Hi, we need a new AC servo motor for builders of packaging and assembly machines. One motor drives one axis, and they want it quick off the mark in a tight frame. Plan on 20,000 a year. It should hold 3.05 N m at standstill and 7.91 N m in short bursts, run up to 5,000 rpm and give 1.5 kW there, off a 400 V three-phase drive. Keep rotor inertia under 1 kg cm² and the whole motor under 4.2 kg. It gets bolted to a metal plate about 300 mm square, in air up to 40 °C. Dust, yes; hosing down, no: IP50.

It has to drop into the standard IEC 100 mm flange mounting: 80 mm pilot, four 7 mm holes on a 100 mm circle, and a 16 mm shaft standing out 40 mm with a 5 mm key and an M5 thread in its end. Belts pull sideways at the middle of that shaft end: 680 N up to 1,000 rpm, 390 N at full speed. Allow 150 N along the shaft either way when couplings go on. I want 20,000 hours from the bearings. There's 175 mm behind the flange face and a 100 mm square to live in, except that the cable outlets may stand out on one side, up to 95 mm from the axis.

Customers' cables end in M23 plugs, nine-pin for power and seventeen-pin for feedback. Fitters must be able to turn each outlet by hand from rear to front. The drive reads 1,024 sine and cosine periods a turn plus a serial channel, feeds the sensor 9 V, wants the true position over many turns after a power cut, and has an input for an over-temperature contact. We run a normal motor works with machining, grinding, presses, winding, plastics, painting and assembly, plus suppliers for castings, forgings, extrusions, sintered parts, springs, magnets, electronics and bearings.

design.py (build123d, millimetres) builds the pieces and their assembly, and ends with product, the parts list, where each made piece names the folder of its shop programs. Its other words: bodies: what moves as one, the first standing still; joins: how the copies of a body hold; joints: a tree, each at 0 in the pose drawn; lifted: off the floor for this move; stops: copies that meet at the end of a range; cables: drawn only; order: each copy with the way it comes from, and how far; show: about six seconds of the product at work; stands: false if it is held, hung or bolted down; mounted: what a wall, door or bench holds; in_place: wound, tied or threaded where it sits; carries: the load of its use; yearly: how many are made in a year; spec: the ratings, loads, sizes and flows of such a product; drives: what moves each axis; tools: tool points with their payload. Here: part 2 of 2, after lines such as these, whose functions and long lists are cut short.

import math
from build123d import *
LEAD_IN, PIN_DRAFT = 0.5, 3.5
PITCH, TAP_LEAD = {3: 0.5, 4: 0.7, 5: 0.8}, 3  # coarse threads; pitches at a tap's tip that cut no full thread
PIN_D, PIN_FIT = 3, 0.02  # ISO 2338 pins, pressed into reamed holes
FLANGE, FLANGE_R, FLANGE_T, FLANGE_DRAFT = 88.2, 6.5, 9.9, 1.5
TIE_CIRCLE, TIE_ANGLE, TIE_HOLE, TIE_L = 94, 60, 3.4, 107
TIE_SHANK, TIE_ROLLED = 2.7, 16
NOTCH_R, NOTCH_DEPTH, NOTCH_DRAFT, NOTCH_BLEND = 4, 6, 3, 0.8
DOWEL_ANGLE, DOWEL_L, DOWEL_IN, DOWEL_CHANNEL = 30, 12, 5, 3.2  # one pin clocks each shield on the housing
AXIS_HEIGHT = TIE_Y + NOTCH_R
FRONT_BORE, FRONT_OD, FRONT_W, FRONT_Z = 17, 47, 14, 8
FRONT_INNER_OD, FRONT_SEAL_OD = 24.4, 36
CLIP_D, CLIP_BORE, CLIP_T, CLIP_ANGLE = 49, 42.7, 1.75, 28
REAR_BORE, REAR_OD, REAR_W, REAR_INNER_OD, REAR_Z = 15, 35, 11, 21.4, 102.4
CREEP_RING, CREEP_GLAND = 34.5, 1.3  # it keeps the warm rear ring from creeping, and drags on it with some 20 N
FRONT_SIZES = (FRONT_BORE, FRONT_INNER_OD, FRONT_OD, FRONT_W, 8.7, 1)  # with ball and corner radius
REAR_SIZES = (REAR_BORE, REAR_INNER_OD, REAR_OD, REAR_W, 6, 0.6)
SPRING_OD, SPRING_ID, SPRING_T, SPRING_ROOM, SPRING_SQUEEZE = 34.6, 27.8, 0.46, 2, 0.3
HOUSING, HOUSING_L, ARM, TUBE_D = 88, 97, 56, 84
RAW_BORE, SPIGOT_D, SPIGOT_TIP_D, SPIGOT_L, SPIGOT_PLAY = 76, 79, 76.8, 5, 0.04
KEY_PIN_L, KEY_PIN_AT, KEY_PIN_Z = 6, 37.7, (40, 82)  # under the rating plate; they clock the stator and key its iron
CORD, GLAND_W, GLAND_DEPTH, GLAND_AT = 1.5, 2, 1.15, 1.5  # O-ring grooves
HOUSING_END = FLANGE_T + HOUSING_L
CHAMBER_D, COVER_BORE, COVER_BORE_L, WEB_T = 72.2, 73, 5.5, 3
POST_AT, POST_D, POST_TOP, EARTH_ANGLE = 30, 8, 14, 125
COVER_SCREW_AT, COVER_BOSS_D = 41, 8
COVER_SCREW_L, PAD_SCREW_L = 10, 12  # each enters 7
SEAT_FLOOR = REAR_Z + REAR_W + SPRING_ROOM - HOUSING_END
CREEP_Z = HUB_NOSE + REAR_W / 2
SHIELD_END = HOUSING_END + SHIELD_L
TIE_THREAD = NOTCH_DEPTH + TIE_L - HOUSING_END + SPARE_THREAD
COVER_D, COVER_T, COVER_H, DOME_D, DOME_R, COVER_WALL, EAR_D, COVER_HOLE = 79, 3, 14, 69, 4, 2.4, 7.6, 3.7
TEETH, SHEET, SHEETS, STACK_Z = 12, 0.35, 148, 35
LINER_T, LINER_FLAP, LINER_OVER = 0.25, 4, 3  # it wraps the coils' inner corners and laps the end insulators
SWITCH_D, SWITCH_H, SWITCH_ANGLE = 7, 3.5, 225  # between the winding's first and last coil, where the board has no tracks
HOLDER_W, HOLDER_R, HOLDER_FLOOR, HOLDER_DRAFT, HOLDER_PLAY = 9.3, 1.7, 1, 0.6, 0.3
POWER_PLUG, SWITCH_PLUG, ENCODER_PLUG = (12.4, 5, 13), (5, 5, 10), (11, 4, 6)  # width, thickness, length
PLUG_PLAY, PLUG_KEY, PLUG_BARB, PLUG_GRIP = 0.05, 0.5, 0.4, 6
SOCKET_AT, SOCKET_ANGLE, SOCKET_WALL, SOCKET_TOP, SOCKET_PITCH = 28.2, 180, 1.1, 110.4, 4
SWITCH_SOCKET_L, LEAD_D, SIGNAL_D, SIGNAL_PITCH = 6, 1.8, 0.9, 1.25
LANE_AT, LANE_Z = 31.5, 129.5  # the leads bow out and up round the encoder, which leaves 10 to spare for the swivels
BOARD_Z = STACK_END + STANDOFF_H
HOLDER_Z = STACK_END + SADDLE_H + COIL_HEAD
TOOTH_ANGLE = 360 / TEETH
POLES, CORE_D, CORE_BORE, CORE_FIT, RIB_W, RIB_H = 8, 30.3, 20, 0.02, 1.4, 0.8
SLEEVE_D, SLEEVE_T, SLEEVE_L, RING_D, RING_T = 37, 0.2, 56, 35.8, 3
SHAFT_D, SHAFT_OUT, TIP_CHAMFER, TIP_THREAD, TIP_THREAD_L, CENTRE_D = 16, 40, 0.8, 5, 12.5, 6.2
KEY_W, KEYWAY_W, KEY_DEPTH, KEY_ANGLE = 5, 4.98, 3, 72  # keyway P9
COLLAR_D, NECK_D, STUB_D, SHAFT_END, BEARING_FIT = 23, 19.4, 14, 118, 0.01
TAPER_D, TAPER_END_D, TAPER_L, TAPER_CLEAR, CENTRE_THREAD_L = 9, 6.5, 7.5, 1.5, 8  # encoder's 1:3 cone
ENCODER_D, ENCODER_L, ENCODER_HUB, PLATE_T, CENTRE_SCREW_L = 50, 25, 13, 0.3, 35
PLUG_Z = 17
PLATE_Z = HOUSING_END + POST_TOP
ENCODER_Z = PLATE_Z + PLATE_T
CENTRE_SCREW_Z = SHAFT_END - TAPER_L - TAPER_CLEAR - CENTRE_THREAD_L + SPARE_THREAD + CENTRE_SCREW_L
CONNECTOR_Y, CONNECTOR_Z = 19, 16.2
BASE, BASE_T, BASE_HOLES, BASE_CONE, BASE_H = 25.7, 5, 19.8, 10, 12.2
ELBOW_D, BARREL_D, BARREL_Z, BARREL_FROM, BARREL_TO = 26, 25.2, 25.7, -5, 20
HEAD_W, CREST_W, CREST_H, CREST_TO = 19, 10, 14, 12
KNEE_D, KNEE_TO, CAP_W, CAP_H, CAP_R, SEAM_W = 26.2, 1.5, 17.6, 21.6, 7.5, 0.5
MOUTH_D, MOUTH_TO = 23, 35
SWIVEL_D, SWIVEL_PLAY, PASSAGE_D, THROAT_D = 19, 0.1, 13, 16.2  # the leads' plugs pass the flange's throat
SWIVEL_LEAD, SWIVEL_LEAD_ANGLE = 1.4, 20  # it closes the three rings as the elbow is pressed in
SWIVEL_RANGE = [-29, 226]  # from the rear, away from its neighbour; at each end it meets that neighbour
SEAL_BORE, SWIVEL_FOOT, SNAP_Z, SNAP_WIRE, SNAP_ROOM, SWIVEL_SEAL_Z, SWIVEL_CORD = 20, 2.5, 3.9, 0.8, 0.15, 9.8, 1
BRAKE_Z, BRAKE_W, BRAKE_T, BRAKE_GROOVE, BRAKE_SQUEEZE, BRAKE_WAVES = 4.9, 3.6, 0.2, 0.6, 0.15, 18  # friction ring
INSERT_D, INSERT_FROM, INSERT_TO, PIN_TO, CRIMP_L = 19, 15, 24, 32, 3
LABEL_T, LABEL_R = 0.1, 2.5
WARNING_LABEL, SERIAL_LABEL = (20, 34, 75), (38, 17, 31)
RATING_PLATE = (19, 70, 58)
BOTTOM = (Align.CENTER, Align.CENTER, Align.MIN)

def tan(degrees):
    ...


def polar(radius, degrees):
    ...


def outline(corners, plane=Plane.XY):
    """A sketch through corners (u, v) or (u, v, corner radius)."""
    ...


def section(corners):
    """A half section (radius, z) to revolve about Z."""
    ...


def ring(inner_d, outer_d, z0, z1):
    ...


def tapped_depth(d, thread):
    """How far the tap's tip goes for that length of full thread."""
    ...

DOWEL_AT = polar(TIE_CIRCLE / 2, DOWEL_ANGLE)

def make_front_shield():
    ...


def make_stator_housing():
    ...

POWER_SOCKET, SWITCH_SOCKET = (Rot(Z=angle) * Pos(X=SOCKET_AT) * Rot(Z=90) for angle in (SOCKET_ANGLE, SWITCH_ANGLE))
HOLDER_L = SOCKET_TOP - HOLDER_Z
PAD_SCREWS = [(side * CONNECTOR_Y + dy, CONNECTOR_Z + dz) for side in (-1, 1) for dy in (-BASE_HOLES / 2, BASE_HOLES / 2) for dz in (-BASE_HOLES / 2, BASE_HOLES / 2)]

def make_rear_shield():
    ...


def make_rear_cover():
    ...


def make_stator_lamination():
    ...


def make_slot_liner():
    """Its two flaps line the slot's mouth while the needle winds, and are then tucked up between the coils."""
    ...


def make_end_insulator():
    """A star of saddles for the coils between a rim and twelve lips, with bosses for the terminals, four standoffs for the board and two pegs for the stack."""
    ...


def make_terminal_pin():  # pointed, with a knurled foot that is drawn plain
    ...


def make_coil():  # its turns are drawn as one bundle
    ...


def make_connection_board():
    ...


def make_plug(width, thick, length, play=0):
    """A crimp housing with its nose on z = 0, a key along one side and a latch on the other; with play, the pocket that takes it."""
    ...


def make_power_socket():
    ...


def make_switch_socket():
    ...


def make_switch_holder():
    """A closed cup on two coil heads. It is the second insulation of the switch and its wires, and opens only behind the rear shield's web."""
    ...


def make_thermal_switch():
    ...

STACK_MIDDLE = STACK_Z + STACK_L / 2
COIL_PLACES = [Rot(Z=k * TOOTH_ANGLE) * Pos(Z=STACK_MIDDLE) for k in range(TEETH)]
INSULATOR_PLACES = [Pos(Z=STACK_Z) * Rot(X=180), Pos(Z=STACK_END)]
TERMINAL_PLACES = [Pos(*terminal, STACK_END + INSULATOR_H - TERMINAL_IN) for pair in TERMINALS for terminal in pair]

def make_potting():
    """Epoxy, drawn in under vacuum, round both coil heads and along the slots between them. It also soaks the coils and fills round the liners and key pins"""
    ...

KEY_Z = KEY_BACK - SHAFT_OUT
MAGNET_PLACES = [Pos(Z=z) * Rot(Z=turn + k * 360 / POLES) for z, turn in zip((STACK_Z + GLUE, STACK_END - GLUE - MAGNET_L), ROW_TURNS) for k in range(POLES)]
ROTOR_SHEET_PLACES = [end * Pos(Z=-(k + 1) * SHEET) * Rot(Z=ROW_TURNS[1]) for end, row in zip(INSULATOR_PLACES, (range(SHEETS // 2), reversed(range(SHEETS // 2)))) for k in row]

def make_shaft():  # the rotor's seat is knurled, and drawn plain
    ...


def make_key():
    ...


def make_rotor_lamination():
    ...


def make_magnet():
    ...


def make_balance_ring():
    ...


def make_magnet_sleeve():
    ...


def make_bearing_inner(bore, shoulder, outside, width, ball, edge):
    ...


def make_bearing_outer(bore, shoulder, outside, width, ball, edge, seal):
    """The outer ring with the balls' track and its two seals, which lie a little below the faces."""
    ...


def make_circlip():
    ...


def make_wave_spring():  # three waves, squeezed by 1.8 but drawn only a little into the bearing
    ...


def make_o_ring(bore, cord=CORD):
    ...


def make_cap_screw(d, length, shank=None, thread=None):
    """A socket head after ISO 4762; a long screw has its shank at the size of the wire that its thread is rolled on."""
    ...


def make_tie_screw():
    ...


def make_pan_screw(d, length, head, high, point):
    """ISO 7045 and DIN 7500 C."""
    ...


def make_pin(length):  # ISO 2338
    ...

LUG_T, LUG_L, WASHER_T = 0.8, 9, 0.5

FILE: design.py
def make_lock_washer():  # DIN 6798 A, pressed flat
    with BuildPart() as washer:
        with BuildSketch():
            Circle(4)
            Circle(2.15, mode=Mode.SUBTRACT)
            with PolarLocations(4, 11):
                Rectangle(2, 0.4, mode=Mode.SUBTRACT)
        extrude(amount=WASHER_T)
    return washer.part


def make_earth_lug():
    with BuildPart() as lug:
        with BuildSketch():
            Circle(4)
            Rectangle(LUG_L, 3, align=(Align.MIN, Align.CENTER))
            Circle(2.15, mode=Mode.SUBTRACT)
        extrude(amount=LUG_T)
        with BuildSketch(Plane.YZ.offset(5)):
            with Locations((0, 1.7)):
                Circle(1.6)
        extrude(amount=LUG_L - 5)
    return lug.part


# ---------------------------------------------------------------- encoder

ENCODER_SOCKET = Pos(ENCODER_PLUG[2] - ENCODER_D / 2, 0, PLUG_Z) * Rot(Y=-90)


def make_encoder_body():
    rim, hub = ENCODER_D / 2, ENCODER_HUB / 2 + 0.05
    with BuildPart() as body:
        revolve(section([(hub, 0), (17, 0), (17, 1), (rim, 1), (rim, 7), (rim - 0.5, 7), (rim - 0.5, ENCODER_L, 2), (4.5, ENCODER_L), (4.5, ENCODER_L - 7.9), (hub, ENCODER_L - 7.9)]), Axis.Z)
        with Locations(ENCODER_SOCKET):
            add(make_plug(*ENCODER_PLUG, PLUG_PLAY), mode=Mode.SUBTRACT)
        # The spring plate that takes its torque
        with BuildSketch():
            Circle(rim - 0.5)
            SlotCenterToCenter(2 * POST_AT, POST_D - 1, rotation=90)
            Circle(10, mode=Mode.SUBTRACT)
            with PolarLocations(0, 2, 90):
                SlotArc(Edge.make_circle(20, start_angle=-65, end_angle=65), 2, mode=Mode.SUBTRACT)
            with PolarLocations(POST_AT, 2, 90):
                Circle(1.7, mode=Mode.SUBTRACT)
        extrude(amount=-PLATE_T)
    return body.part


def make_encoder_shaft():
    cone, hub, top, seat = SHAFT_END - ENCODER_Z, ENCODER_HUB / 2, ENCODER_L - 8, CENTRE_SCREW_Z - ENCODER_Z
    with BuildPart() as shaft:
        revolve(section([(2.2, cone - TAPER_L), (TAPER_END_D / 2, cone - TAPER_L), (TAPER_D / 2, cone), (TAPER_D / 2, 0), (hub, 0), (hub, top), (4, top), (4, seat), (2.2, seat)]), Axis.Z)
    return shaft.part


# ---------------------------------------------------------------- connectors: Z is the swivel axis, the mouth looks along +X

BARREL = Plane((0, 0, BARREL_Z), x_dir=(0, 1, 0), z_dir=(1, 0, 0))


def make_connector_base():
    swivel, neck, wire = (SWIVEL_D + SWIVEL_PLAY) / 2, ELBOW_D / 2 - 0.3, SNAP_WIRE / 2
    flank = SNAP_Z + wire + SNAP_ROOM
    with BuildPart() as base:
        with BuildSketch():
            RectangleRounded(BASE, BASE, 2.8)
        extrude(amount=BASE_H)
        revolve(section([(0, 0), (BASE * 0.7, 0), (BASE * 0.7, BASE_T), (BASE * 0.63, BASE_T + 1.5), (neck, BASE_CONE), (neck, BASE_H), (0, BASE_H)]), Axis.Z, mode=Mode.INTERSECT)
        with Locations((0, 0, BASE_T)), GridLocations(BASE_HOLES, BASE_HOLES, 2, 2):
            Hole(1.6, BASE_H)
        with BuildSketch(Plane.XY.offset(BASE_T)):
            with PolarLocations(BASE_HOLES / math.sqrt(2) + 2, 4, 45):
                SlotCenterToCenter(4, 6)
        extrude(amount=BASE_H, mode=Mode.SUBTRACT)
        # Swivel bore with its lead-in; the snap ring's groove, whose square flank keeps the elbow in for good; the seal's groove
        revolve(section([(0, 0), (THROAT_D / 2, 0), (THROAT_D / 2, SWIVEL_FOOT), (swivel, SWIVEL_FOOT), (swivel, SNAP_Z - wire), (swivel + wire + 0.05, SNAP_Z - wire),
                         (swivel + wire + 0.05, flank), (swivel, flank), (swivel, BASE_H - SWIVEL_LEAD), (swivel + SWIVEL_LEAD * tan(SWIVEL_LEAD_ANGLE), BASE_H), (0, BASE_H)]),
                Axis.Z, mode=Mode.SUBTRACT)
        revolve(ring(SEAL_BORE + CORD - GLAND_W, SEAL_BORE + CORD + GLAND_W, 0, GLAND_DEPTH), Axis.Z, mode=Mode.SUBTRACT)
    return base.part


def make_connector_elbow():
    back, swivel, flat = -ELBOW_D / 2 - 0.4, SWIVEL_D / 2, HEAD_W / 2
    with BuildPart() as head:
        # A crest on the barrel that fades out toward the mouth, and a bevelled, crowned cap behind it
        loft([outline([(-flat, -8.4), (-4, -12.4, 12), (4, -12.4, 12), (flat, -8.4), (flat, 8), (wide / 2, high, 1.5), (-wide / 2, high, 1.5), (-flat, 8)], BARREL.offset(at))
              for at, wide, high in ((back, CREST_W, CREST_H), (back + 4, CREST_W, CREST_H), (CREST_TO, CREST_W - 2, BARREL_D / 2 - 0.8))], ruled=True)
        for at, radius in ((back, 11.4), (back + 4, CREST_H + 2.2), (CREST_TO, CREST_H + 2.4)):
            with BuildSketch(BARREL.offset(at)), Locations((0, -1.5)):
                Circle(radius)
        loft(ruled=True, mode=Mode.INTERSECT)
        extrude(outline([(back, 0, 12), (back + 0.7, flat + 0.1, 2.5), (CREST_TO + 1, flat + 0.1), (CREST_TO + 1, -flat - 0.1), (back + 0.7, -flat - 0.1, 2.5)]), 2 * BARREL_Z, dir=(0, 0, 1), mode=Mode.INTERSECT)
        with Locations(*[(back + at, side * flat, BARREL_Z) for at in (3, 5.5) for side in (-1, 1)]):
            Box(0.8, 0.8, 2 * ELBOW_D, mode=Mode.SUBTRACT)
        # The cap's seam
        with BuildSketch(BARREL.offset(back)), Locations((0, -1.2)):
            RectangleRounded(CAP_W, CAP_H, CAP_R)
            RectangleRounded(CAP_W - 2 * SEAM_W, CAP_H - 2 * SEAM_W, CAP_R - SEAM_W, mode=Mode.SUBTRACT)
        extrude(amount=1.4, mode=Mode.SUBTRACT)
    with BuildPart() as elbow:
        revolve(section([(0, SWIVEL_FOOT + 0.05), (swivel - LEAD_IN, SWIVEL_FOOT + 0.05), (swivel, SWIVEL_FOOT + LEAD_IN), (swivel, BASE_H + 0.1), (ELBOW_D / 2, BASE_H + 0.1, 0.3), (ELBOW_D / 2, BARREL_Z - 6),
                         (ELBOW_D / 2 - 3.5, BARREL_Z + 2), (0, BARREL_Z + 2)]), Axis.Z)
        with BuildSketch(BARREL.offset(BARREL_FROM)):
            Circle(BARREL_D / 2)
        extrude(amount=BARREL_TO - BARREL_FROM)
        with BuildSketch(BARREL.offset(BARREL_FROM)):
            Circle(KNEE_D / 2)
        extrude(amount=KNEE_TO - BARREL_FROM)
        add(head.part)
        with Locations(*[(BARREL_TO - 8, side * BARREL_D / 2, BARREL_Z) for side in (-1, 1)]):
            Box(3, 1.4, 12, mode=Mode.SUBTRACT)
        # Grooves for snap ring, friction ring and seal, and the passage for the leads
        revolve(ring(SWIVEL_D - 2 * SNAP_WIRE, SWIVEL_D + 1, SNAP_Z - SNAP_WIRE / 2 - 0.05, SNAP_Z + SNAP_WIRE / 2 + 0.05), Axis.Z, mode=Mode.SUBTRACT)
        revolve(ring(SWIVEL_D - 2 * BRAKE_GROOVE, SWIVEL_D + 1, BRAKE_Z - 0.05, BRAKE_Z + BRAKE_W + 0.05), Axis.Z, mode=Mode.SUBTRACT)
        revolve(ring(SWIVEL_D - 1.45 * SWIVEL_CORD, SWIVEL_D + 1, SWIVEL_SEAL_Z - 0.7 * SWIVEL_CORD, SWIVEL_SEAL_Z + 0.7 * SWIVEL_CORD), Axis.Z, mode=Mode.SUBTRACT)
        Cylinder(PASSAGE_D / 2, BARREL_Z, align=BOTTOM, mode=Mode.SUBTRACT)
        with BuildSketch(BARREL.offset(BARREL_FROM + 1)):
            Circle(INSERT_D / 2 - 0.4)
        extrude(amount=BARREL_TO - BARREL_FROM, mode=Mode.SUBTRACT)
        with BuildSketch(BARREL.offset(INSERT_FROM - 1)):
            Circle(MOUTH_D / 2 - 0.5)
        extrude(amount=BARREL_TO, mode=Mode.SUBTRACT)
    return elbow.part


def make_snap_ring():
    with BuildPart() as snap_ring:
        with BuildSketch(Plane.XZ), Locations(((SWIVEL_D + SWIVEL_PLAY) / 2, 0)):
            Circle(SNAP_WIRE / 2)
        revolve(axis=Axis.Z, revolution_arc=330)
    return snap_ring.part


def make_friction_ring():
    """A split, corrugated band of spring strip round the elbow's spigot, drawn at its free height. Its waves press on the flange's bore with 1,600 N in all, and slip at 3 N m."""
    foot, crest, step = SWIVEL_D / 2 - BRAKE_GROOVE + 0.02, (SWIVEL_D + SWIVEL_PLAY) / 2 + BRAKE_SQUEEZE - BRAKE_T, 350 / (3 * BRAKE_WAVES + 1)
    wave = [(crest if k % 3 == 2 else foot, k * step) for k in range(3 * BRAKE_WAVES + 2)]
    with BuildPart() as band:
        extrude(outline([polar(radius + BRAKE_T, angle) for radius, angle in wave] + [polar(*corner) for corner in reversed(wave)]), BRAKE_W, dir=(0, 0, 1))
    return band.part


def make_connector_mouth():
    """The threaded sleeve, M23 x 1, along Z."""
    r, bore, start = MOUTH_D / 2, INSERT_D / 2, INSERT_FROM - 1
    with BuildPart() as mouth:
        revolve(section([(bore - 0.4, start), (r - 0.5, start), (r - 0.5, BARREL_TO), (r + 0.6, BARREL_TO), (r + 0.6, BARREL_TO + 3), (r - 0.6, BARREL_TO + 3), (r - 0.6, BARREL_TO + 5), (r, BARREL_TO + 5.5),
                         (r, MOUTH_TO - 0.7), (r - 0.7, MOUTH_TO), (bore + 0.6, MOUTH_TO), (bore + 0.6, INSERT_TO), (bore, INSERT_TO), (bore, INSERT_FROM), (bore - 0.4, INSERT_FROM)]), Axis.Z)
    return mouth.part


POWER_PINS = [(*polar(5, angle), 2) for angle in (45, 135, 225, 315)] + [(*polar(6.5, angle), 1) for angle in (0, 90, 180, 270)] + [(0, 0, 1)]
FEEDBACK_PINS = [(*polar(6.6, 360 / 11 * k), 1) for k in range(11)] + [(*polar(3.3, 72 * k), 1) for k in range(5)] + [(0, 0, 1)]


def make_insert(pins):
    with BuildPart() as insert:
        with Locations((0, 0, INSERT_FROM)):
            Cylinder(INSERT_D / 2, INSERT_TO - INSERT_FROM, align=BOTTOM)
        for x, y, d in pins:
            with Locations((x, y, INSERT_FROM - CRIMP_L)):
                Cylinder(d / 2, PIN_TO - INSERT_FROM + CRIMP_L, align=BOTTOM)
                Cylinder(d / 2 + 0.4, CRIMP_L, align=BOTTOM)
    return insert.part


def make_label(width, length, _):
    with BuildPart() as label:
        with BuildSketch():
            RectangleRounded(width, length, LABEL_R)
        extrude(amount=LABEL_T)
    return label.part


# ---------------------------------------------------------------- places

MOTOR = Pos(Z=AXIS_HEIGHT) * Rot(X=-90)
ROTOR = MOTOR * Rot(Z=KEY_ANGLE)
FLIP = Rot(X=180)
FEEDBACK, POWER = (Plane((HOUSING / 2, HOUSING_END + CONNECTOR_Z, AXIS_HEIGHT + side * CONNECTOR_Y), x_dir=(0, 1, 0), z_dir=(1, 0, 0)).location for side in (1, -1))
ON_BARREL = BARREL.location
EARTH = MOTOR * Pos(*polar(POST_AT, EARTH_ANGLE), PLATE_Z) * Rot(Z=EARTH_ANGLE - 100)
HOLDER = MOTOR * SWITCH_SOCKET * Pos(Z=HOLDER_Z)
POWER_PLUG_PLACE, SWITCH_PLUG_PLACE = (MOTOR * socket * Pos(Z=SOCKET_TOP + PLUG_GRIP - plug[2]) for socket, plug in ((POWER_SOCKET, POWER_PLUG), (SWITCH_SOCKET, SWITCH_PLUG)))
GLAND = GLAND_AT + GLAND_W / 2


def around(radius, count, start, z):
    return [MOTOR * Pos(*polar(radius, start + 360 / count * k), z) for k in range(count)]


def on_top(label):
    return Pos(0, label[2], AXIS_HEIGHT + HOUSING / 2)


if __name__ == "__main__":
    stator_lamination, rotor_lamination, liner, insulator, coil = make_stator_lamination(), make_rotor_lamination(), make_slot_liner(), make_end_insulator(), make_coil()
    magnet, balance_ring, base, elbow, mouth = make_magnet(), make_balance_ring(), make_connector_base(), make_connector_elbow(), make_connector_mouth()
    body_seal, connector_seal, tie_screw = make_o_ring(SPIGOT_D - 2 * CORD), make_o_ring(SEAL_BORE), make_tie_screw()
    terminal, dowel, key_pin = make_terminal_pin(), make_pin(DOWEL_L), make_pin(KEY_PIN_L)
    plate_screw, cover_screw, connector_screw = (make_pan_screw(3, length, 5.6, 2.4, 0.36) for length in (6, COVER_SCREW_L, PAD_SCREW_L))
    friction_ring, snap_ring, swivel_seal = make_friction_ring(), make_snap_ring(), make_o_ring(SWIVEL_D - 1.5 * SWIVEL_CORD, SWIVEL_CORD)
    assembly = Compound(children=[
        *[MOTOR * Pos(Z=STACK_Z + k * SHEET) * stator_lamination for k in range(SHEETS)],  # Stator lamination
        *[MOTOR * Pos(Z=STACK_Z - LINER_OVER) * Rot(Z=(k + 0.5) * TOOTH_ANGLE) * liner for k in range(TEETH)],  # Slot liner
        *[MOTOR * place * insulator for place in INSULATOR_PLACES],  # End insulator
        *[MOTOR * place * terminal for place in TERMINAL_PLACES],  # Terminal pin
        *[MOTOR * place * coil for place in COIL_PLACES],  # Coil
        MOTOR * Pos(Z=BOARD_Z) * make_connection_board(),  # Connection board-1
        MOTOR * POWER_SOCKET * Pos(Z=SOCKET_TOP) * make_power_socket(),  # Power socket-1
        POWER_PLUG_PLACE * make_plug(*POWER_PLUG),  # Power plug-1
        HOLDER * make_switch_holder(),  # Switch holder-1
        HOLDER * Pos(Z=HOLDER_FLOOR) * make_thermal_switch(),  # Thermal switch-1
        HOLDER * Pos(Z=HOLDER_L) * make_switch_socket(),  # Switch socket-1
        SWITCH_PLUG_PLACE * make_plug(*SWITCH_PLUG),  # Switch plug-1
        MOTOR * make_potting(),  # Potting-1
        ROTOR * make_shaft(),  # Shaft-1
        ROTOR * Pos(SHAFT_D / 2 - KEY_DEPTH, 0, KEY_Z) * make_key(),  # Key-1
        *[ROTOR * place * rotor_lamination for place in ROTOR_SHEET_PLACES],  # Rotor lamination
        *[ROTOR * place * magnet for place in MAGNET_PLACES],  # Magnet
        *[ROTOR * place * balance_ring for place in INSULATOR_PLACES],  # Balance ring
        ROTOR * Pos(Z=STACK_MIDDLE - SLEEVE_L / 2) * make_magnet_sleeve(),  # Magnet sleeve-1
        ROTOR * Pos(Z=FRONT_Z) * make_bearing_inner(*FRONT_SIZES),  # Front bearing inner-1
        MOTOR * Pos(Z=FRONT_Z) * make_bearing_outer(*FRONT_SIZES, FRONT_SEAL_OD),  # Front bearing outer-1
        MOTOR * Pos(Z=FRONT_Z - CLIP_T) * Rot(Z=CLIP_ANGLE) * make_circlip(),  # Circlip-1
        ROTOR * Pos(Z=REAR_Z) * make_bearing_inner(*REAR_SIZES),  # Rear bearing inner-1
        MOTOR * Pos(Z=REAR_Z) * make_bearing_outer(*REAR_SIZES, SPRING_ID),  # Rear bearing outer-1
        MOTOR * Pos(Z=HOUSING_END + SEAT_FLOOR) * FLIP * make_wave_spring(),  # Wave spring-1
        MOTOR * Pos(Z=HOUSING_END + CREEP_Z) * make_o_ring(CREEP_RING),  # Creep ring-1
        MOTOR * Pos(Z=FLANGE_T) * make_stator_housing(),  # Stator housing-1
        *[MOTOR * Pos(-KEY_PIN_AT, 0, z) * Rot(Y=-90) * key_pin for z in KEY_PIN_Z],  # Key pin
        *[MOTOR * Pos(*DOWEL_AT, z) * dowel for z in (FLANGE_T - DOWEL_IN, HOUSING_END + DOWEL_IN - DOWEL_L)],  # Dowel
        MOTOR * make_front_shield(),  # Front shield-1
        MOTOR * Pos(Z=HOUSING_END) * make_rear_shield(),  # Rear shield-1
        MOTOR * Pos(Z=SHIELD_END) * make_rear_cover(),  # Rear cover-1
        *[MOTOR * Pos(Z=z) * body_seal for z in (FLANGE_T + GLAND, HOUSING_END - GLAND)],  # Body seal
        MOTOR * Pos(Z=SHIELD_END - GLAND) * make_o_ring(COVER_BORE - 2 * CORD),  # Cover seal-1
        *[place * FLIP * tie_screw for place in around(TIE_CIRCLE / 2, 4, TIE_ANGLE, NOTCH_DEPTH)],  # Tie screw
        *[place * cover_screw for place in around(COVER_SCREW_AT, 4, 45, SHIELD_END + COVER_T)],  # Cover screw
        MOTOR * Pos(Z=ENCODER_Z) * make_encoder_body(),  # Encoder body-1
        ROTOR * Pos(Z=ENCODER_Z) * make_encoder_shaft(),  # Encoder shaft-1
        ROTOR * Pos(Z=CENTRE_SCREW_Z) * make_cap_screw(4, CENTRE_SCREW_L),  # Encoder screw-1
        *[place * plate_screw for place in around(POST_AT, 2, 90, ENCODER_Z)],  # Plate screw
        MOTOR * Pos(Z=ENCODER_Z) * ENCODER_SOCKET * make_plug(*ENCODER_PLUG),  # Encoder plug-1
        EARTH * make_earth_lug(),  # Earth lug-1
        EARTH * Pos(Z=LUG_T) * make_lock_washer(),  # Earth washer-1
        EARTH * Pos(Z=LUG_T + WASHER_T) * make_pan_screw(4, 8, 8, 3.1, 0.48),  # Earth screw-1
        *[place * base for place in (FEEDBACK, POWER)],  # Connector base
        *[place * elbow for place in (FEEDBACK, POWER)],  # Connector elbow
        *[place * ON_BARREL * mouth for place in (FEEDBACK, POWER)],  # Connector mouth
        *[place * Pos(Z=SNAP_Z) * snap_ring for place in (FEEDBACK, POWER)],  # Snap ring
        *[place * Pos(Z=BRAKE_Z) * friction_ring for place in (FEEDBACK, POWER)],  # Friction ring
        *[place * Pos(Z=SWIVEL_SEAL_Z) * swivel_seal for place in (FEEDBACK, POWER)],  # Swivel seal
        FEEDBACK * ON_BARREL * make_insert(FEEDBACK_PINS),  # Feedback insert-1
        POWER * ON_BARREL * make_insert(POWER_PINS),  # Power insert-1
        *[place * Pos(Z=CORD / 2) * connector_seal for place in (FEEDBACK, POWER)],  # Connector seal
        *[MOTOR * Pos(HOUSING / 2 + BASE_T, y, HOUSING_END + z) * Rot(Y=90) * connector_screw for y, z in PAD_SCREWS],  # Connector screw
        on_top(WARNING_LABEL) * make_label(*WARNING_LABEL),  # Warning label-1
        on_top(SERIAL_LABEL) * make_label(*SERIAL_LABEL),  # Serial label-1
        Pos(-HOUSING / 2, RATING_PLATE[2], AXIS_HEIGHT) * Rot(Y=-90) * make_label(*RATING_PLATE),  # Rating plate-1
    ])


def copies(name, count):
    return [f"{name}-{k + 1}" for k in range(count)]


def spot(place, *at):
    return [round(v, 3) for v in (place * Pos(*at)).position]


def way(place, *towards):
    return [round(v, 4) for v in ((place * Pos(*towards)).position - place.position).normalized()]


def rolling_screw(length):
    return {"bought": f"thread-rolling screw DIN 7500 C M3 x {length}", "material": "steel", "finish": "blackened steel", "grams": round(0.3 + 0.05 * length, 1),
            "threads": [{"male": True, "d": 3, "pitch": -PITCH[3], "from": [0, 0, 0], "to": [0, 0, -length]}]}


ENCODER = "absolute multi-turn optical encoder, 1024 sin/cos, Hiperface, 9 V, 1:3 cone, with torque plate"
RECEPTACLE = "M23 angled receptacle housing for a swivel flange, 630 V"
# The bearings' seals run with a grease-filled gap: rubbing lips would overheat the motor and its encoder at full speed
FRONT_BEARING = "deep-groove ball bearing 6303-2RZ C3, 17 x 47 x 14, non-contact FKM seals, polyurea grease for 160 C"
REAR_BEARING = "deep-groove ball bearing 6202-2RZ C3, 15 x 35 x 11, non-contact FKM seals, polyurea grease for 160 C"
EARTH_SCREW = "pan screw M4 x 8 with captive toothed washer, DIN 6900-4"
BLACK = "#2b2b2e paint"
PIECES = {
    "Front shield": {"folder": "front_shield", "material": "aluminium A380", "finish": "aluminium"},  # its rim is painted black, its face left bare
    "Stator housing": {"folder": "stator_housing", "material": "aluminium 6063-T6", "finish": BLACK},
    "Rear shield": {"folder": "rear_shield", "material": "aluminium A380", "finish": BLACK,
                    "threads": [{"male": False, "d": 3, "pitch": 0.5, "from": [*at, 0], "to": [*at, tapped_depth(3, TIE_THREAD)]} for at in (polar(TIE_CIRCLE / 2, TIE_ANGLE + 90 * k) for k in range(4))]},
    "Rear cover": {"folder": "rear_cover", "material": "aluminium A380", "finish": BLACK},
    "Stator lamination": {"folder": "stator_lamination", "material": "electrical steel M270-35A", "finish": "steel"},
    "Slot liner": {"folder": "slot_liner", "material": "PPSU", "finish": "#efe8d0 plastic", "flexible": True},
    "End insulator": {"folder": "end_insulator", "material": "PPS-GF40", "finish": "#d9c9a0 plastic"},
    "Connection board": {"folder": "connection_board", "material": "FR4", "finish": "green plastic"},  # Tg 180, rated 150 C; it lies between coil heads and housing, at 130 C at most
    "Switch holder": {"folder": "switch_holder", "material": "PPS-GF40", "finish": "#d9c9a0 plastic"},
    "Shaft": {"folder": "shaft", "material": "steel C45", "finish": "steel"},
    "Rotor lamination": {"folder": "rotor_lamination", "material": "electrical steel M270-35A", "finish": "steel"},
    "Balance ring": {"folder": "balance_ring", "material": "aluminium 6061-T6", "finish": "aluminium"},
    "Magnet sleeve": {"folder": "magnet_sleeve", "material": "stainless steel 304", "finish": "stainless steel"},
    "Tie screw": {"folder": "tie_screw", "material": "bolt steel 23MnB4", "finish": "blackened steel", "threads": [{"male": True, "d": 3, "pitch": 0.5, "from": [0, 0, TIE_ROLLED - TIE_L], "to": [0, 0, -TIE_L]}]},
    "Warning label": {"folder": "warning_label", "material": "PET", "finish": "white plastic"},
    "Serial label": {"folder": "serial_label", "material": "PET", "finish": "white plastic"},
    "Rating plate": {"folder": "rating_plate", "material": "PET", "finish": "white plastic"},
    "Coil": {"bought": "enamelled copper winding wire 0.6 mm, grade 2, class H, 72 turns", "material": "copper", "finish": "copper", "grams": 26},
    "Terminal pin": {"bought": "knurled solder terminal pin 1 x 7.7", "material": "phosphor bronze", "finish": "tin", "grams": 0.05},
    "Potting": {"bought": "thermally conductive epoxy potting resin, class H", "material": "epoxy", "finish": "#7a3b1e plastic", "grams": 150},
    "Thermal switch": {"bought": "bimetal thermal switch, normally closed, 160 C within 5 K, 250 V 1 A, insulated cap tested at 2.5 kV", "material": "PPS", "finish": "white plastic", "grams": 1},
    "Power socket": {"bought": "keyed board socket, 3 ways, 4 mm pitch, 630 V 12 A, 180 C", "material": "PPS", "finish": "black plastic", "grams": 1.8},
    "Power plug": {"bought": "keyed, latching crimp plug, 3 ways, 4 mm pitch, 630 V 12 A, 180 C", "material": "PPS", "finish": "black plastic", "grams": 1.4},

    "Switch socket": {"bought": "keyed crimp socket, 2 ways, 250 V 2 A, 180 C", "material": "PPS", "finish": "white plastic", "grams": 0.4},
    "Switch plug": {"bought": "keyed, latching crimp plug, 2 ways, 250 V 2 A, 180 C", "material": "PPS", "finish": "white plastic", "grams": 0.4},
    "Magnet": {"bought": "NdFeB arc magnet N45SH, nickel plated, 3 thick, 25.4 long", "material": "NdFeB", "finish": "nickel", "grams": 6.6},
    "Key": {"bought": "parallel key DIN 6885 B 5 x 5 x 25", "material": "steel C45", "finish": "steel", "grams": 4.9},
    "Front bearing inner": {"bought": FRONT_BEARING, "material": "bearing steel 100Cr6", "finish": "steel", "grams": 27},
    "Front bearing outer": {"bought": FRONT_BEARING, "material": "bearing steel 100Cr6", "finish": "blackened steel", "grams": 88},
    "Rear bearing inner": {"bought": REAR_BEARING, "material": "bearing steel 100Cr6", "finish": "steel", "grams": 13},
    "Rear bearing outer": {"bought": REAR_BEARING, "material": "bearing steel 100Cr6", "finish": "blackened steel", "grams": 32},
    "Circlip": {"bought": "bevelled internal circlip, 15 degrees, for a 47 bore, 1.75 thick", "material": "spring steel", "finish": "blackened steel", "grams": 7, "flexible": True},
    "Wave spring": {"bought": "bearing preload wave spring for a 35 bore, 0.46 thick, 3.8 high when free, 100 N at 2", "material": "spring steel", "finish": "blackened steel", "grams": 1, "flexible": True},
    "Encoder body": {"bought": ENCODER, "material": "aluminium", "finish": "#3a4a6a plastic", "grams": 110},
    "Encoder shaft": {"bought": ENCODER, "material": "stainless steel 303", "finish": "stainless steel", "grams": 18},
    "Encoder plug": {"bought": "keyed, latching crimp plug, 8 ways, 1.25 mm pitch, 130 C", "material": "PBT-GF30", "finish": "white plastic", "grams": 0.5},
    "Earth lug": {"bought": "ring terminal M4, 0.75 mm2", "material": "copper", "finish": "tin", "grams": 0.6},
    # The receptacles come in two parts, as the elbow overhangs the flange's screws: the flange is screwed on first, and the wired elbow is pressed into it
    "Connector base": {"bought": "M23 swivel flange, 25.7 square", "material": "zinc", "finish": BLACK, "grams": 19},
    "Connector elbow": {"bought": RECEPTACLE, "material": "zinc", "finish": BLACK, "grams": 60},
    "Connector mouth": {"bought": RECEPTACLE, "material": "brass", "finish": "nickel", "grams": 19},
    "Power insert": {"bought": "M23 power contact insert, 9 pins, 630 V 20 A", "material": "PBT-GF30 V0", "finish": "orange plastic", "grams": 9},
    "Feedback insert": {"bought": "M23 signal contact insert, 17 pins, 125 V 3 A", "material": "PBT-GF30 V0", "finish": "green plastic", "grams": 7},
    "Body seal": {"bought": "ORING 76x1.5", "material": "rubber FKM"},
    "Cover seal": {"bought": "ORING 70x1.5", "material": "rubber FKM"},  # all O-rings are fitted greased
    "Creep ring": {"bought": "ORING 34.5x1.5", "material": "rubber FKM"},
    "Connector seal": {"bought": "ORING 20x1.5", "material": "rubber FKM"},
    "Swivel seal": {"bought": "ORING 17.5x1", "material": "rubber FKM"},
    "Snap ring": {"bought": "round wire snap ring 19 x 0.8", "material": "stainless spring steel 301", "finish": "stainless steel", "grams": 0.2, "flexible": True},
    "Friction ring": {"bought": "tolerance ring 19 x 3.6, slip torque 3 N m", "material": "stainless spring steel 301", "finish": "stainless steel", "grams": 0.4, "flexible": True},
    "Key pin": {"bought": f"ISO2338 {PIN_D}x{KEY_PIN_L}"},
    "Dowel": {"bought": f"ISO2338 {PIN_D}x{DOWEL_L}"},
    "Cover screw": rolling_screw(COVER_SCREW_L),
    "Connector screw": rolling_screw(PAD_SCREW_L),
    "Encoder screw": {"bought": "ISO4762 M4x35"},
    "Plate screw": {"bought": "ISO7045 M3x6"},
    "Earth screw": {"bought": EARTH_SCREW, "material": "steel", "finish": "zinc steel", "grams": 1.8, "threads": [{"male": True, "d": 4, "pitch": PITCH[4], "from": [0, 0, 0], "to": [0, 0, -8]}]},
    "Earth washer": {"bought": EARTH_SCREW, "material": "spring steel", "finish": "zinc steel", "grams": 0.15},
}
STATOR_SHEETS, ROTOR_SHEETS = copies("Stator lamination", SHEETS), copies("Rotor lamination", SHEETS)
LINERS, COILS, PINS, MAGNETS = copies("Slot liner", TEETH), copies("Coil", TEETH), copies("Terminal pin", 2 * TEETH), copies("Magnet", 2 * POLES)
FRONT, REAR, SIDE, FAR_SIDE, UP = [0, -1, 0], [0, 1, 0], [1, 0, 0], [-1, 0, 0], [0, 0, 1]


def run(place, *points, body="frame"):
    """Points of a lead, each (x, y, z) with the way it runs there."""
    return [[body, spot(place, *at), way(place, *towards)] for at, towards in points]


def lane(side, angle, out, up, radius=LANE_AT, z=LANE_Z, fall=0):
    """A lead's place in the bundle that runs round the encoder: power on side 1, feedback on side -1."""
    return run(MOTOR, ((*polar(radius + out, side * angle), z + up), (*polar(1, side * (angle - 90)), -fall)))


def into_connector(side, out, up, pin):
    """The bundle goes through the wire slot and twists close about the swivel's axis; then each lead turns to the crimp of its pin."""
    connector, body = (POWER, "power elbow") if side > 0 else (FEEDBACK, "feedback elbow")
    return (lane(side, 80, out, up) + run(connector, ((up, -side * out, -10), (0, 0, 1)))
            + run(connector, ((up, -side * out, BASE_H + 1), (0, 0, 1)), ((INSERT_FROM - CRIMP_L, pin[0], BARREL_Z + pin[1]), (1, 0, 0)), body=body))


def phase_lead(k, colour, out, up, pin):
    """From the power plug to its pin; out and up are its corner of the bundle."""
    out, up = (side * (LEAD_D / 2 + 0.05) for side in (out, up))
    start = run(POWER_PLUG_PLACE, (((1 - k) * SOCKET_PITCH, 0, POWER_PLUG[2]), (0, 0, 1)))
    return {"d": LEAD_D, "finish": f"{colour} plastic", "through": start + lane(1, 145, out, up) + lane(1, 112, out, up) + into_connector(1, out, up, pin)}


def earth_lead(pin):
    """From its pin to the lug."""
    corner = -LEAD_D / 2 - 0.05
    through = run(EARTH, ((LUG_L, 0, 1.7), (1, 0, 0))) + into_connector(1, corner, corner, pin)
    return {"d": LEAD_D, "finish": "green plastic", "through": [[body, at, [-v for v in towards]] for body, at, towards in reversed(through)]}


def encoder_wire(k, colour, pin):
    """From the encoder's plug round its edge to the feedback connector."""
    row, out, up, edge = (k - 3.5) * SIGNAL_PITCH, k % 2 - 0.5, k // 2 - 1, ENCODER_D / 2 + 4.5
    high = ENCODER_Z + PLUG_Z
    start = run(MOTOR, ((-ENCODER_D / 2, 0, high + row), (-1, 0, 0))) + lane(-1, 170, 0, row, edge, high) + lane(-1, 125, out, up, edge, (high + LANE_Z) / 2, 0.25)
    return {"d": SIGNAL_D, "finish": f"{colour} plastic", "through": start + into_connector(-1, out, up, pin)}


def switch_wire(side, pin):
    """From the switch's plug to the feedback connector."""
    start = run(SWITCH_PLUG_PLACE, ((0, -side * SIGNAL_PITCH, SWITCH_PLUG[2]), (0, 0, 1)))
    return {"d": SIGNAL_D, "finish": "white plastic", "through": start + lane(-1, 110, side / 2, -2) + into_connector(-1, side / 2, -2, pin)}


def switch_tail(side):
    """From the switch to its socket, inside the holder."""
    return {"d": SIGNAL_D, "finish": "white plastic", "through": run(HOLDER, *[((0, side * SIGNAL_PITCH, z), (0, 0, 1)) for z in (HOLDER_FLOOR + SWITCH_H, HOLDER_L - SWITCH_SOCKET_L)])}


def swivel(name, place, turn, k):
    return {"name": f"{name} swivel", "type": "hinge", "on": "frame", "moves": f"{name} elbow", "at": spot(place, 0, 0, BASE_H), "axis": [turn, 0, 0], "range": SWIVEL_RANGE,
            "holds_by": [f"Friction ring-{k}", f"Connector base-{k}"]}


def put(names, towards, travel):
    return {"put": [names] if isinstance(names, str) else names, "from": towards, "travel": travel}


product = {
    "name": "AC servo motor",
    "yearly": 20000,
    "pieces": PIECES,
    "bodies": {
        "frame": ["Front shield-1"],
        "rotor": ["Shaft-1", "Key-1", *ROTOR_SHEETS, *MAGNETS, *copies("Balance ring", 2), "Magnet sleeve-1", "Front bearing inner-1", "Rear bearing inner-1", "Encoder shaft-1", "Encoder screw-1"],
        "feedback elbow": ["Connector elbow-1", "Connector mouth-1", "Feedback insert-1", "Snap ring-1", "Friction ring-1", "Swivel seal-1"],
        "power elbow": ["Connector elbow-2", "Connector mouth-2", "Power insert-1", "Snap ring-2", "Friction ring-2", "Swivel seal-2"],
    },
    "joins": [
        *[[a, b, "glue"] for sheets in (STATOR_SHEETS, ROTOR_SHEETS) for a, b in zip(sheets, sheets[1:])],  # bonding varnish
        *[[sheet, "Stator housing-1", "press"] for sheet in STATOR_SHEETS],  # the housing is shrunk on hot
        *[[piece, "Shaft-1", "press"] for piece in (*ROTOR_SHEETS, *copies("Balance ring", 2), "Front bearing inner-1", "Rear bearing inner-1", "Key-1")],
        *[[magnet, f"Balance ring-{k // POLES + 1}", "glue"] for k, magnet in enumerate(MAGNETS)],
        *[["Magnet sleeve-1", magnet, "glue"] for magnet in MAGNETS],
        *[[pin, piece, how] for k, pin in enumerate(PINS) for piece, how in (("End insulator-2", "press"), (COILS[k // 2], "solder"), ("Connection board-1", "solder"))],
        ["Power socket-1", "Connection board-1", "solder"],
        *[["Potting-1", piece, "glue"] for piece in ("Stator housing-1", *COILS, *copies("End insulator", 2), "Connection board-1", "Switch holder-1")],
        *[[piece, "Switch holder-1", "glue"] for piece in ("Thermal switch-1", "Switch socket-1")],
        *[[f"{name} plug-1", socket, "snap"] for name, socket in (("Power", "Power socket-1"), ("Switch", "Switch socket-1"), ("Encoder", "Encoder body-1"))],
        *[[pin, "Stator housing-1", "press"] for pin in copies("Key pin", 2)],
        *[[dowel, shield, "press"] for dowel, shield in zip(copies("Dowel", 2), ("Front shield-1", "Rear shield-1"))],
        ["Front bearing outer-1", "Front shield-1", "glue"],  # retaining compound for 180 C
        *[[insert, f"Connector mouth-{k}", "press"] for insert, k in (("Feedback insert-1", 1), ("Power insert-1", 2))],  # keyed, and latched in
        *[[screw, into, "glue"] for screws, into in ((["Encoder screw-1"], "Shaft-1"), (copies("Tie screw", 4) + copies("Plate screw", 2), "Rear shield-1")) for screw in screws],  # thread locker
        *[[label, "Stator housing-1", "glue"] for label in ("Warning label-1", "Serial label-1", "Rating plate-1")],
    ],
    "joints": [
        {"name": "shaft", "type": "hinge", "on": "frame", "moves": "rotor", "at": spot(MOTOR, 0, 0, FRONT_Z + FRONT_W / 2), "axis": FRONT},
        swivel("feedback", FEEDBACK, 1, 1),
        {**swivel("power", POWER, -1, 2), "lifted": True},
    ],
    "stops": [{"joint": f"{name} swivel", "at": at, "between": [f"Connector mouth-{k}", f"Connector {met}-{3 - k}"]}
              for name, k in (("feedback", 1), ("power", 2)) for at, met in zip(SWIVEL_RANGE, ("mouth", "elbow"))],
    "drives": [{"joint": "shaft", "by": ["Coil-1", "Magnet-1"], "rated": 3.05, "peak": 7.91, "speed": 5000 * 6, "brake": False}],  # all coils and magnets; one of each is named
    "tools": [{"on": "Shaft-1", "at": spot(MOTOR, 0, 0, -SHAFT_OUT / 2), "payload_kg": 40}],  # no payload is lifted: this is the 390 N of side load that the shaft bears at full speed
    # Power: three phases from a 400 V class drive, 4.5 A crest at stall and 14 A peak, on pins A, B, C of the power connector;
    #   three 0.75 mm2 leads end in the power plug, on the socket of the connection board, which puts four coils in series in each phase and forms the star.
    #   The sequence U, V, W turns the shaft clockwise, seen from its end (IEC 60034-8), which is the way that the encoder counts up.
    #   Hot, the winding gives 3.1 N m at 4.5 A and 8.4 N m at 14 A, and needs 330 V at 5,000 rpm.
    #   It loses 110 W at stall, and 137 W at 1.5 kW (copper 98, iron 29, bearings and rotor 10). On the 305 mm rating heat sink, at 0.75 K/W
    #   and in air of 40 C, the winding then reaches 123 and 143 C; the switch opens at 160 C, and the insulation is class H, 180 C.
    # Earth: pin D, to a ring terminal on its own screw in the rear shield.
    # Encoder: 9 V, 80 mA from the drive on feedback pins 11 and 12; sine on 1 and 2, cosine on 3 and 4, data on 5 and 6; eight wires to its plug.
    # Thermal switch: through its own socket and plug to feedback pins 13 and 14, and to the drive's input. There is no brake; the stop circuit is the drive's.
    # All leads are PTFE; the signal wires keep to the other half of the chamber from the power leads.
    "cables": [
        *[phase_lead(k, colour, out, up, POWER_PINS[pin]) for k, (colour, out, up, pin) in enumerate((("brown", 1, 1, 2), ("black", -1, 1, 3), ("blue", 1, -1, 1)))],
        earth_lead(POWER_PINS[0]),
        *[encoder_wire(k, colour, FEEDBACK_PINS[pin - 1]) for k, (colour, pin) in enumerate(zip(("black", "grey", "red", "pink", "purple", "yellow", "orange", "blue"), (3, 4, 5, 2, 6, 1, 12, 11)))],
        *[switch_wire(side, FEEDBACK_PINS[pin - 1]) for side, pin in ((-1, 13), (1, 14))],
        *[switch_tail(side) for side in (-1, 1)],
    ],
    "order": [
        {"group": "switch", "steps": [{"put": ["Switch holder-1"]}, put("Thermal switch-1", REAR, 20), put("Switch socket-1", REAR, 10)]},
        {"group": "stator", "steps": [
            {"put": STATOR_SHEETS[:1]},
            *[put(sheet, REAR, 5) for sheet in STATOR_SHEETS[1:]],
            put(LINERS, REAR, 60),
            put("End insulator-1", FRONT, 15),
            put("End insulator-2", REAR, 15),
            put(PINS, REAR, 10),
            {"put": COILS, "in_place": "wound"},
            put("Connection board-1", REAR, 10),
            put("Power socket-1", REAR, 5),
            put("@switch", REAR, 10),
        ]},
        {"group": "rotor stack", "steps": [{"put": ROTOR_SHEETS[:1]}, *[put(sheet, REAR, 5) for sheet in ROTOR_SHEETS[1:]]]},
        {"group": "rotor", "steps": [
            {"put": ["Shaft-1"]},
            put("Balance ring-1", REAR, 90),
            put("@rotor stack", REAR, 90),
            put("Balance ring-2", REAR, 40),
            *[put(magnet, way(ROTOR * place, 1, 0, 0), 15) for magnet, place in zip(MAGNETS, MAGNET_PLACES)],
            put("Magnet sleeve-1", REAR, 90),
            put(["Rear bearing inner-1", "Rear bearing outer-1"], REAR, 20),
        ]},
        {"group": "front end", "steps": [
            {"put": ["Front shield-1"]},
            put("Dowel-1", REAR, 10),
            put(["Front bearing inner-1", "Front bearing outer-1"], FRONT, 30),
            put("Circlip-1", FRONT, 15),
            put("Body seal-1", REAR, 20),
            put("@rotor", REAR, 70),
        ]},
        {"group": "rear end", "steps": [{"put": ["Rear shield-1"]}, put("Dowel-2", FRONT, 10), put("Body seal-2", FRONT, 10), put("Wave spring-1", FRONT, 20), put("Creep ring-1", FRONT, 15)]},
        # Each insert comes with its leads crimped on. They go through the empty elbow ahead of it, and then get their plugs and the earth lug
        *[{"group": f"{name} elbow", "steps": [
            {"put": [f"Connector elbow-{k}", f"Connector mouth-{k}"]},
            put(f"{name.title()} insert-1", REAR, 30),
            put(f"Swivel seal-{k}", FAR_SIDE, 12),
            put(f"Friction ring-{k}", FAR_SIDE, 8),
            put(f"Snap ring-{k}", FAR_SIDE, 5),
        ]} for name, k in (("feedback", 1), ("power", 2))],
        {"group": "cover", "steps": [{"put": ["Rear cover-1"]}, put("Cover seal-1", FRONT, 10)]},
        {"put": ["Stator housing-1"]},
        put(copies("Key pin", 2), FAR_SIDE, 10),
        put("@stator", REAR, 90),
        {"put": ["Potting-1"], "in_place": "poured"},
        put("@rear end", REAR, 15),
        put("@front end", FRONT, 120),
        put(copies("Tie screw", 4), FRONT, 125),
        put(copies("Connector seal", 2), SIDE, 5),
        put(copies("Connector base", 2), SIDE, 10),
        put(copies("Connector screw", 8), SIDE, 20),
        # Plugs and lug go through flange and wire slot ahead of their elbow, and are fitted from the open rear
        put("@feedback elbow", SIDE, 15),
        put("@power elbow", SIDE, 15),
        put("Earth lug-1", REAR, 25),
        put(["Earth screw-1", "Earth washer-1"], REAR, 30),
        put(["Power plug-1", "Switch plug-1"], REAR, 40),
        put(["Encoder body-1", "Encoder shaft-1"], REAR, 35),
        put("Encoder screw-1", REAR, 50),
        put(copies("Plate screw", 2), REAR, 35),
        {"put": ["Encoder plug-1"], "path": [[-ENCODER_PLUG[2] - 1, 0, 0], [0, 20, 0]]},
        put("@cover", REAR, 20),
        put(copies("Cover screw", 4), REAR, 25),
        put("Key-1", way(ROTOR, 1, 0, 0), 10),
        put(["Warning label-1", "Serial label-1"], UP, 10),
        put("Rating plate-1", FAR_SIDE, 10),
    ],
    "show": [
        {"move": {"feedback swivel": 110, "power swivel": 25}, "seconds": 0.8},
        {"move": {"feedback swivel": 0, "power swivel": 0}, "seconds": 0.7},
        {"move": {"shaft": 180}, "seconds": 0.8},
        {"move": {"shaft": 90}, "seconds": 0.5},
        {"move": {"shaft": 1260}, "seconds": 2.2, "steady": True},
        {"move": {"shaft": 720}, "seconds": 1.2},
    ],
    "carries": [{"on": ["Shaft-1"], "newtons": 680}],
    "stands": False,
    "mounted": ["Front shield-1"],
    "spec": {
        "size": [129, None, 89.4],
        "grams": 3700,
        "volts": 400,  # three phases from a drive, which holds the fuses and the overload protection
        "watts": 1500,  # at the shaft
        "ip": 50,  # without the optional shaft seal
        "mates": [["Front shield-1", "PCD 100"], ["Shaft-1", "M5"]],
        "loads": [{"joint": "shaft", "newton_metres": 7.91}, {"on": "Shaft-1", "newtons": 680, "way": [0, 0, -1], "at": spot(MOTOR, 0, 0, -SHAFT_OUT / 2)}],
    },
}
